**Hand-over note: 5 mL sample tube, after the visit to the hospital laboratory group**

They want a disposable 5 mL screw-cap sample tube that stands by itself. Staff fill it at the bench, freeze it, post it, and empty it with a pipette. They will take 5 million a year and want to pay no more than 0.06 euro each, loose and unsterile.

**What it must fit**
- Their racks have holes of 16.5 to 17.5 mm at a pitch of 24 mm. Some are open plates with nothing underneath, and tubes are often racked without caps.
- Freezer boxes have 70 mm of clear height.
- An ordinary 1000 microlitre tip, 71 mm long and 8.8 mm at the collar, must empty it to within 0.05 mL.

**What it must do**
- Show 2, 3, 4 and 5 mL through the wall, to within 5%.
- Stand empty and capped on a draining board that slopes 10 degrees.
- Go into the freezer at -80 °C with 5 mL in it, and ride in a hot van at up to 80 °C.
- Hold 95 kPa of inside pressure over that range, for air transport of diagnostic samples.
- Survive a 1.2 m fall, full, at room temperature.
- Weigh no more than 5 g empty, for postage.

**How it is handled**
- Gloved fingers must open it with no more than 0.4 N m, in at most two and a half turns.
- Some staff are heavy-handed: 0.8 N m on the cap, wet or dry, must not strip it.
- The outside is wiped with 70% ethanol or dilute bleach.

Most stock will be irradiated or gassed in the bag. Some laboratories would also like to autoclave loose tubes and caps at 121 °C for 15 minutes.

The cap should be blue. No glue or coating may touch the sample.

# The design

## What the pressure and the hands ask for

Two loads matter. In flight, 95 kPa over a 14 mm mouth pushes the cap up with 0.095 × π × 7² = 15 N. That is small, so the problem is leakage, not strength. The hard load is a hand at 0.8 N m, which the thread turns into some hundreds of newtons.

The price allows little beyond plastic and machine time. That points to two mouldings, thin walls and no third piece.

## Choices weighed

| Choice | Taken | Rejected, and why |
|---|---|---|
| Barrel | 16.0 mm | 12.5 mm: the bore is 10.3 mm, so 5 mL stands 60 mm high. With 17 mm of neck and cap above, it passes 70 mm |
| Floor | Cone inside a skirt | Flat floor: a tip held 1 mm up leaves 137 mm² × 1 mm = 0.14 mL |
| Seal | Plug and outer land, moulded in the cap | O-ring: a third piece and one more assembly step, against the price aim. Plug alone: frost loosens it |
| Thread | One start, 2.5 mm | Two starts: a 5.4 degree lead angle, against a friction angle of 5.7 degrees when wet (friction 0.1). Too little margin against backing off |
| Tube | Polypropylene | Polystyrene: clearer, but brittle in a fall, and it softens below 121 °C |
| Cap | High-density polyethylene | Polypropylene: takes the autoclave, but is stiffer, so the same squeeze turns harder |

## Five millilitres, the last drop and a foot

The barrel is 16.0 mm under the flange and tapers half a degree a side to 15.2 mm at the foot. It has at least 0.2 mm of room a side in the tightest rack hole, even over the scale lines. The 18.5 mm flange cannot pass the widest hole, so an uncapped tube hangs in an open plate.

The cone has a half angle of 35 degrees and a 1.5 mm tip radius. With the pipette 1 mm above the floor, about 0.004 mL remains. A half angle of 20 degrees, with the same tip radius and floor height, would stand the same sample about 4 mm higher and put the top mark at the flange. The floor is 56.2 mm below the rim, so a 71 mm tip reaches it with 15 mm to spare.

The skirt carries the tube and keeps the cone's underside 1.2 mm off the bench. The empty, capped tube has its centre of mass about 37.3 mm up, so it tips at atan(7.58 / 37.3) = 11.5 degrees.

Opening at 0.4 N m needs a couple of 400 / 15.2 = 26 N at the foot, which is hard on smooth wet plastic. Thirty flutes, 0.3 mm deep and 9.6 mm tall, give the second hand a hold. They leave 0.7 mm of skirt at their roots.

The marks lie 21.9, 28.9, 35.8 and 42.6 mm above the bench, worked from the cone and the tapered bore. The top one is 3.9 mm below the flange, in plain sight. The brim holds 7.4 mL, so 5 mL of water has room to become 5.45 mL of ice.

## Two seals that take turns

The plug is 14.23 mm where it meets the 14.0 mm bore, 3 mm below the rim. There the lip is about 0.66 mm thick and can give. Inside pressure pushes it outward, onto the bore. The mouth opens to 14.8 mm at the rim, so the plug enters freely and first touches 0.94 mm before the stop, or three eighths of a turn.

Polyethylene shrinks about 70 millionths per kelvin more than polypropylene. From 23 to -80 °C the plug loses 70e-6 × 103 × 14 = 0.10 mm of its squeeze. Each seal diameter may vary by 0.055 mm either way, so a loose pair starts at 0.12 mm and ends at 0.02 mm.

A land of 15.96 mm round the 16.0 mm neck covers this. Frost tightens it by 0.115 mm, so even the loosest pair, which starts 0.07 mm slack, ends 0.045 mm tight. Both seals lie on one mould core: a cap that comes out small loses at the plug and gains at the land.

The rim then meets the roof, which is the stop. The cap's edge is still 1.6 mm above the flange, so nothing else bottoms first.

## A thread for gloves and for heavy hands

The thread is a right-hand buttress, 17.5 × 2.5 mm and 0.7 mm deep, called out on plain bands in the drawing. It engages for 2.25 turns. Its lead angle is 2.7 degrees, so it holds itself. On opening, the plug lets go after 135 degrees, and the tube vents while the thread still holds the cap.

At 0.8 N m and a wet friction of 0.1, seal drag takes about 90 N mm. The rest pulls with 710 / (0.1 × (8.4 + 7.6) + 0.4) = 355 N. The cap's wall between the ribs has 57 mm² at the thread's root, so it carries 6.2 MPa. The flat of the rim, 21.6 mm², presses the roof with 16 MPa. Polyethylene yields at about 22 MPa.

## Pieces and processes

| Piece | Material | Process | What it asks of the shape |
|---|---|---|---|
| Tube | Medical polypropylene, clear | Injection moulding | Walls near 1 mm, half a degree of draft on the barrel, flutes that run out at the foot, slides for the neck thread |
| Cap | High-density polyethylene, blue | Injection moulding, core unscrews | Ribs along the draw, no bore above the thread wider than its crests, an even roof |

At 5 million a year, moulds with many cavities pay for themselves, and cycle time sets the price. The barrel's wall is 1.09 mm. At 1.5 mm, cooling would take nearly twice as long (it goes with thickness squared), and the product would reach about 5 g.

The tube is gated at the cone's tip, so the melt rises evenly round the core. The gate's pip ends 0.9 mm above the bench. The cap's pip sits in a dimple, 0.3 mm below the top, and a boss under the dimple keeps the roof at least 1.5 mm thick there.

The scale lines stand 0.05 mm proud. Their flat flanks slide out of the cavity, and the barrel's taper clears them after 6 mm of draw.

Nothing is bought in but resin and colour.

## Order of assembly

1. Mould both pieces in a clean room and let them settle.
2. Stand the tube in a nest that grips its flutes.
3. Screw the cap down with a torque-limited head until the rim meets the roof.
4. Reject high or tilted caps, leak-test samples, bag, and sterilise if ordered.

## Check against the brief

| Target | Verdict |
|---|---|
| Racks, 16.5 to 17.5 mm at 24 mm | Met: barrel 16.0, flange 18.5, cap 20.8 mm |
| Box, 70 mm | Met: 60 mm |
| Pipette leaves 0.05 mL | 0.004 mL by geometry; film on the wall to be tested |
| Scale within 5% | To be tested on first mouldings |
| Stands at 10 degrees | Met against tipping: 11.5. Sliding on a wet board is to be tested |
| 5 mL frozen | Met for room: 5.45 of 7.4 mL |
| 95 kPa, -80 to 80 °C | To be tested, cold after warm storage, because the plug creeps |
| 1.2 m fall, full | To be tested. Nothing is claimed for frozen tubes; polypropylene is brittle then |
| 5 g | Met: 4 g |
| Two and a half turns | Met: 2.25 |
| Opens at 0.4 N m | Missed at the limits. About 0.25 is expected as drawn, but with all four seal diameters tight, drag alone is estimated at 0.37, and 0.52 on stickier surfaces. A cap shut at 0.8 N m also takes more than 0.4 to open. The plug's lip must be thinner, so that the same squeeze grips the bore less; how thin is to be worked out, and tested for drag and for cold leaks. Does the buyer need 0.4 even after a shut at 0.8? |
| 0.8 N m does not strip | To be tested; bending adds to the 6.2 MPa in the cap's wall |
| Ethanol and bleach wipes | Met: both plastics resist them |
| No glue or coating; blue cap | Met |
| Irradiated or gassed in the bag | To be tested; radiation can make polypropylene brittle, and gas must get into a shut tube. If too little does, tubes for gassing must be bagged with their caps off |
| Autoclave, 121 °C | Tube met by its material; cap missed. Will those laboratories take caps irradiated or gassed? If not, they need a polypropylene cap from its own core, with squeeze and torque worked out afresh |
| 0.06 euro | Not costed. Two pieces, no O-ring and thin walls serve it |

The opening torque and the autoclave stay open; both misses come from a soft cap that seals without a ring. The neck follows no published standard, so only its own cap fits. In racks with a pitch of 19.5 mm, the caps need every other hole.

## Caps that turn too hard or cannot be steamed

Neither the thinner lip nor a polypropylene cap is in the model that follows yet. The lip holds up its release; the cap for the autoclave waits for those laboratories' answer.

design.py (build123d, millimetres) builds the pieces and their assembly, and ends with product, the parts list, where each made piece names the folder of its shop programs. Its other words: bodies: what moves as one, the first standing still; joints: a tree, each at 0 in the pose drawn; holds_by: the pair that keeps a setting, or hand, or load; stops: copies that meet at the end of a range; order: each copy with the way it comes from, and how far; show: about six seconds of the product at work; comes_out: pulls right out; tube: a soft hose that may be pinched shut; yearly: how many are made in a year; spec: the ratings, loads, sizes and flows of such a product; lead: screwed in along its way; tolerances: datums, sizes and fits that matter, by piece.

FILE: design.py
from math import pi, radians, sin, tan

from build123d import *


HEIGHT = 60.0  # with the cap on
ROOF_T = 1.5
CORNER_R = 0.25  # at the roots of floor, flange, thread and plug
PIP_D, PIP_H = 1.0, 0.3  # the pin gates' pips: one in the cap's dimple; the other, under the tube's cone

# Tube
RIM_Z = HEIGHT - ROOF_T
BARREL_D = 16.0  # under the flange, and the neck; for racks with holes of 16.5 to 17.5 at a pitch of 24 or more
TUBE_DRAFT = 0.5
FLANGE_D, FLANGE_T, FLANGE_Z, FLANGE_R = 18.5, 1.2, 46.5, 0.3
MOUTH_D, MOUTH_L, MOUTH_DRAFT = 14.0, 1.0, 1  # the polished sealing bore
FLARE_W, FLARE_L = 0.4, 3.0  # its lead-in; the seal lies at its foot, where the plug can give
SEAL_Z = RIM_Z - FLARE_L
RIM_R = 0.15  # on the rim's outer edge, in the cap's channel and on the plug's tip
CONE_Z = 10.6  # where the bore meets the floor
CONE_ANGLE, TIP_R, FLOOR_T = 35, 1.5, 1.1  # the floor's half angle, the radius in its tip and its wall
SKIRT_T = 1.0  # at the standing edge
FLUTES, FLUTE_H, FLUTE_R, FLUTE_DEPTH = 30, 9.6, 0.5, 0.3
MARK_W, MARK_H = 0.4, 0.05  # engraved in the cavity, so they stand proud, by less than the barrel shrinks
LINE_ML, LINE_ARC = (2, 3, 4), 30
FULL_ML, DASH_ARC, DASH_OFFSET = 5, 14, 33  # the top mark is two dashes, so many degrees to each side

# Both halves are drawn plain, and listed midway between the neck's crests (17.4) and the cap's roots (17.6)
THREAD_D, PITCH, TURNS, THREAD_PLAY = 17.5, 2.5, 2.25, 0.1
THREAD_H = (THREAD_D - BARREL_D) / 2
CREST_D = BARREL_D + 2 * THREAD_PLAY  # the cap's crests; above its thread the bore is no wider, so that the core unscrews
THREAD_TOP = RIM_Z - 2.0
THREAD_BOTTOM = THREAD_TOP - TURNS * PITCH

# Cap
CAP_D, CAP_H, BAND_H = 20.8, 10.7, 1.3
CAP_Z, ROOF_Z = HEIGHT - CAP_H, CAP_H - ROOF_T
WALL_D, CAP_DRAFT, SHOULDER_R = 19.7, 0.7, 0.8
RIBS, RIB_D, RIB_R, RIB_TOP, RIB_BEVEL = 44, 20.4, 0.5, 10.3, 0.8
GROOVE_D, GROOVE_W, GROOVE_DEPTH = 15.5, 0.6, 0.25
DIMPLE_D, DIMPLE_DEPTH = 3.8, 0.6
BOSS_D = 6.0  # keeps the roof even under the dimple
ENTRY_D = 18.0  # the lead-in to the thread
# The rim lies in a channel between two seals: warmth tightens the plug inside it, and frost shrinks the land onto its outside
# Both lie on one core, so a cap that comes out small gains at the land what it loses at the plug
LAND_D, LAND_L, CHANNEL_H = BARREL_D - 0.04, 0.25, 1.0  # the land, and the channel's depth with the land's lead-in
PLUG_D, PLUG_T = MOUTH_D + 0.23, 0.8  # where the lip seals, and its wall at the root
SEAT_L, SEAT_TAPER, LEAD_L, LEAD_TAPER = 3.1, 2, 0.4, 10  # the plug's root and tip

NECK_THREAD = {"male": True, "d": THREAD_D, "pitch": PITCH, "from": [0, 0, THREAD_BOTTOM], "to": [0, 0, THREAD_TOP]}
CAP_THREAD = {"male": False, "d": THREAD_D, "pitch": PITCH, "from": [0, 0, THREAD_BOTTOM - CAP_Z], "to": [0, 0, ROOF_Z - CHANNEL_H]}
STANDING = (Align.CENTER, Align.CENTER, Align.MIN)


def slope(degrees):
    return tan(radians(degrees))


def nearest(sketch, *points):
    return [sketch.vertices().sort_by_distance(point)[0] for point in points]


def barrel_r(z):
    return BARREL_D / 2 - (FLANGE_Z - z) * slope(TUBE_DRAFT)


def bore_r(z):
    return MOUTH_D / 2 - MOUTH_L * slope(MOUTH_DRAFT) - (SEAL_Z - MOUTH_L - z) * slope(TUBE_DRAFT)


def level(ml):
    """The height of so many millilitres, in the cone and the tapered bore above it."""
    r, taper = bore_r(CONE_Z), slope(TUBE_DRAFT)
    above_cone = 1000 * ml - pi * r**3 / slope(CONE_ANGLE) / 3
    return CONE_Z + ((r**3 + 3 * taper * above_cone / pi) ** (1 / 3) - r) / taper


APEX_Z = CONE_Z - bore_r(CONE_Z) / slope(CONE_ANGLE)
FLOOR_Z = APEX_Z + TIP_R / sin(radians(CONE_ANGLE)) - TIP_R  # the lowest point inside
TUBE_GATE_Z, CAP_GATE_Z = FLOOR_Z - FLOOR_T - PIP_H, CAP_H - DIMPLE_DEPTH + PIP_H  # the ends of the pips


def make_tube():
    neck_r, skirt_r = BARREL_D / 2, barrel_r(0) - SKIRT_T
    under_z, under_r = APEX_Z - FLOOR_T / sin(radians(CONE_ANGLE)), skirt_r - CONE_Z * slope(TUBE_DRAFT)
    apex, knee = (0, APEX_Z), (bore_r(CONE_Z), CONE_Z)
    under_apex, under_knee = (0, under_z), (under_r, under_z + under_r / slope(CONE_ANGLE))
    under_flange, over_flange = (neck_r, FLANGE_Z), (neck_r, FLANGE_Z + FLANGE_T)
    under_thread, rim = (neck_r, THREAD_BOTTOM - THREAD_H / 4), (neck_r, RIM_Z)
    marks = [(ml, 0, LINE_ARC) for ml in LINE_ML] + [(FULL_ML, side * DASH_OFFSET, DASH_ARC) for side in (-1, 1)]
    with BuildPart(mode=Mode.PRIVATE) as flute:
        Cone(FLUTE_R + FLUTE_H * slope(TUBE_DRAFT), FLUTE_R, FLUTE_H, align=STANDING)
        fillet(flute.edges().sort_by(Axis.Z)[-1], FLUTE_DEPTH)
    with BuildPart() as tube:
        # Floor, skirt, barrel, flange, neck and bore
        with BuildSketch(Plane.XZ) as wall:
            Polygon(under_apex, under_knee, (skirt_r, 0), (barrel_r(0), 0),
                    under_flange, (FLANGE_D / 2, FLANGE_Z), (FLANGE_D / 2, FLANGE_Z + FLANGE_T), over_flange,
                    under_thread, (THREAD_D / 2, THREAD_BOTTOM), (THREAD_D / 2, THREAD_TOP), (neck_r, THREAD_TOP + THREAD_H),
                    rim, (MOUTH_D / 2 + FLARE_W, RIM_Z), (MOUTH_D / 2, SEAL_Z), (bore_r(SEAL_Z - MOUTH_L), SEAL_Z - MOUTH_L),
                    knee, apex, align=None)
            fillet(wall.vertices().group_by(Axis.X)[-1], FLANGE_R)
            fillet(nearest(wall, under_knee, under_flange, over_flange, under_thread), CORNER_R)
            fillet(nearest(wall, rim), RIM_R)
            mirror(about=Plane.YZ)
            fillet(nearest(wall, apex, knee), TIP_R)
            fillet(nearest(wall, under_apex), TIP_R + FLOOR_T)
            split(bisect_by=Plane.YZ)
        revolve(axis=Axis.Z)
        # The gate's pip, clear of the bench
        with Locations((0, 0, TUBE_GATE_Z)):
            Cylinder(PIP_D / 2, 2 * PIP_H, align=STANDING)
        # Flutes, open toward the foot
        with PolarLocations(barrel_r(FLUTE_H) + FLUTE_R - FLUTE_DEPTH, FLUTES):
            add(flute, mode=Mode.SUBTRACT)
        # Scale toward -y: low ridges with flat flanks, which slip out of the tapered cavity
        for ml, offset, arc in marks:
            with BuildSketch(Plane.XZ.rotated((0, 0, -90 + offset - arc / 2))):
                with Locations((barrel_r(level(ml)), level(ml))):
                    Polygon((MARK_H, 0), (-MARK_H, MARK_W), (-MARK_H, -MARK_W), align=None)
            revolve(axis=Axis.Z, revolution_arc=arc)
    return tube.part


def make_cap():
    wall_r, land_r, rib_h = WALL_D / 2, LAND_D / 2, RIB_TOP - BAND_H
    root_r = PLUG_D / 2 + FLARE_L * slope(SEAT_TAPER)
    seat_r = root_r - SEAT_L * slope(SEAT_TAPER)
    tip_r, tip_z = seat_r - LEAD_L * slope(LEAD_TAPER), ROOF_Z - SEAT_L - LEAD_L
    channel_z, run_out = ROOF_Z - CHANNEL_H, (THREAD_D - CREST_D) / 2
    shoulder, lip_root = (wall_r - (CAP_H - BAND_H) * slope(CAP_DRAFT), CAP_H), (root_r - PLUG_T, ROOF_Z)
    pip_foot, dimple_edge = (PIP_D / 2, CAP_H - DIMPLE_DEPTH), (DIMPLE_D / 2, CAP_H)
    with BuildPart() as cap:
        # Grip ribs, bevelled toward the shoulder
        with Locations((0, 0, BAND_H)), PolarLocations(RIB_D / 2 - RIB_R, RIBS, start_angle=180 / RIBS):
            Cone(RIB_R, RIB_R - rib_h * slope(CAP_DRAFT), rib_h, align=STANDING, rotation=(0, 0, 180))
        with BuildSketch(Plane.XZ):
            with Locations((RIB_D / 2, RIB_TOP)):
                Polygon((0, 0), (-RIB_BEVEL, 0), (0, -RIB_BEVEL), align=None)
        revolve(axis=Axis.Z, mode=Mode.SUBTRACT)
        # Band, wall, roof, plug lip, channel and thread
        with BuildSketch(Plane.XZ) as shell:
            Polygon((ENTRY_D / 2, 0), (CAP_D / 2, 0), (CAP_D / 2 - BAND_H * slope(CAP_DRAFT), BAND_H), (wall_r, BAND_H),
                    shoulder, (0, CAP_H), (0, ROOF_Z - DIMPLE_DEPTH), (DIMPLE_D / 2, ROOF_Z - DIMPLE_DEPTH), (BOSS_D / 2, ROOF_Z),
                    lip_root, (root_r - PLUG_T + (SEAT_L + LEAD_L) * slope(CAP_DRAFT), tip_z),
                    (tip_r, tip_z), (seat_r, ROOF_Z - SEAT_L), (root_r, ROOF_Z),
                    (land_r, ROOF_Z), (land_r, ROOF_Z - LAND_L), (CREST_D / 2, channel_z),
                    (THREAD_D / 2, channel_z - run_out), (THREAD_D / 2, THREAD_BOTTOM - CAP_Z), align=None)
            fillet(nearest(shell, shoulder), SHOULDER_R)
            fillet(nearest(shell, lip_root), CORNER_R)
            fillet(nearest(shell, (root_r, ROOF_Z), (land_r, ROOF_Z), (tip_r, tip_z)), RIM_R)
        revolve(axis=Axis.Z)
        # Groove in the top, and the dimple that sinks the gate's pip
        with BuildSketch(Plane.XZ):
            with Locations((GROOVE_D / 2, CAP_H)):
                Ellipse(GROOVE_W / 2, GROOVE_DEPTH)
            with BuildLine():
                Polyline(pip_foot, (PIP_D / 2, CAP_GATE_Z), (0, CAP_GATE_Z), (0, CAP_H), dimple_edge)
                TangentArc(pip_foot, dimple_edge, tangent=(1, 0))
            make_face()
        revolve(axis=Axis.Z, mode=Mode.SUBTRACT)
    return cap.part


if __name__ == "__main__":
    assembly = Compound(children=[
        Location((0, 0, 0)) * make_tube(),  # Tube-1
        Location((0, 0, CAP_Z)) * make_cap(),  # Cap-1
    ])

OPEN = 360 * TURNS  # the thread lets go
LIFT = CAP_H - TURNS * PITCH  # straight up from there, until the cap is clear of the rim
PLUG_OUT = 135  # degrees at which the plug lets go
TIP_REACH = RIM_Z - FLOOR_Z - 1  # from the rim to just above the floor
GRIP = [RIB_D / 2, 0, CAP_Z + CAP_H / 2]
BARREL = [barrel_r(RIM_Z / 2), 0, RIM_Z / 2]
SEAL = ["Cap-1", "Tube-1"]  # plug in mouth, land round the neck, then rim on roof
RANGE_C = [-80, 80]  # for the capped tube; without its cap the tube bears 121 and is autoclaved
LEAK_BAR = 0.95
TORQUES = "drag of plug and land worked; breakaway and seating are usual values, set by the hand"

product = {
    "name": "5 mL self-standing screw-cap sample tube",
    "yearly": 5_000_000,
    "pieces": {
        "Tube": {"folder": "tube", "material": "PP medical", "finish": "clear", "threads": [NECK_THREAD]},
        "Cap": {"folder": "cap", "material": "HDPE", "finish": "#0876d6 plastic", "threads": [CAP_THREAD]},
    },
    "bodies": {"tube": ["Tube-1"], "cap": ["Cap-1"]},
    "joints": [{"name": "cap", "type": "screw", "on": "tube", "moves": "cap", "at": [0, 0, RIM_Z], "axis": [0, 0, 1],
                "pitch": PITCH, "range": [0, OPEN], "comes_out": True, "holds_by": SEAL}],
    "stops": [{"joint": "cap", "at": 0, "between": SEAL}],
    "order": [{"put": ["Tube-1"]}, {"put": ["Cap-1"], "path": [[0, 0, TURNS * PITCH], [0, 0, LIFT]], "lead": PITCH, "at": [0, 0, RIM_Z]}],
    "show": [{"move": {"cap": OPEN}, "seconds": 3}, {"move": {"cap": 0}, "seconds": 3}],
    "tolerances": {  # the faces of the two seals
        "Tube": {"datums": [[BARREL_D / 2 - FLARE_W, 0, RIM_Z]],
                 "features": [{"at": [MOUTH_D / 2, 0, SEAL_Z - MOUTH_L / 2], "size": "JS11", "ra": 0.4},
                              {"at": [BARREL_D / 2, 0, RIM_Z - LAND_L], "size": "js11", "ra": 0.4}]},
        "Cap": {"features": [{"at": [PLUG_D / 2, 0, ROOF_Z - FLARE_L], "size": "js11", "ra": 0.4},
                             {"at": [LAND_D / 2, 0, ROOF_Z - (RIM_R + LAND_L) / 2], "size": "JS11", "ra": 0.4}]},
    },
    "spec": {
        "size": [CAP_D, CAP_D, HEIGHT],
        "grams": 4,
        "mates": [],
        "wetted": ["Tube-1", "Cap-1"],
        "meets": ["water", "ethanol", "bleach"],
        "range_c": RANGE_C,
        "bar": LEAK_BAR,
        "celsius": RANGE_C,
        "drop_mm": 1200,
        "loads": [{"in": "Tube-1", "bar": LEAK_BAR}, {"joint": "cap", "newton_metres": 0.8}],  # the leak test, and the torque that must not strip
        "acts": [
            {"act": "lift", "mate": "bench", "grip": "Tube-1", "at": BARREL, "by": ["weight"],
             "curve": [[0, 0.04], [50, 0.04]], "source": "worked"},
            {"act": "screw cap open", "joint": "cap", "from": 0, "to": OPEN, "grip": "Cap-1", "at": GRIP, "hold": "Tube-1", "by": [SEAL],
             "curve": [[0, 250], [15, 180], [PLUG_OUT / 2, 70], [PLUG_OUT, 5], [OPEN, 5]], "source": TORQUES},
            {"act": "lay the free cap down, or pick it up", "mate": "bench", "grip": "Cap-1", "at": GRIP, "by": ["weight"],
             "curve": [[0, 0.012], [50, 0.012]], "source": "worked"},
            {"act": "raise the open tube onto a pipette tip", "mate": "tip 1000", "grip": "Tube-1", "at": BARREL, "by": ["weight"],
             "curve": [[0, 0.03], [TIP_REACH, 0.03]], "source": "worked"},
            {"act": "screw cap close", "joint": "cap", "from": OPEN, "to": 0, "grip": "Cap-1", "at": GRIP, "hold": "Tube-1", "by": [SEAL],
             "curve": [[OPEN, 5], [PLUG_OUT, 5], [PLUG_OUT / 2, 70], [15, 180], [0, 450]], "source": TORQUES},
            {"act": "tube from hole", "mate": "rack with 17 mm holes at a pitch of 24 or more", "grip": "Cap-1", "at": GRIP, "by": ["weight"],
             "curve": [[0, 0.09], [FLANGE_Z, 0.09]], "source": "worked"},  # with 5 mL of water in it
        ],
    },
}
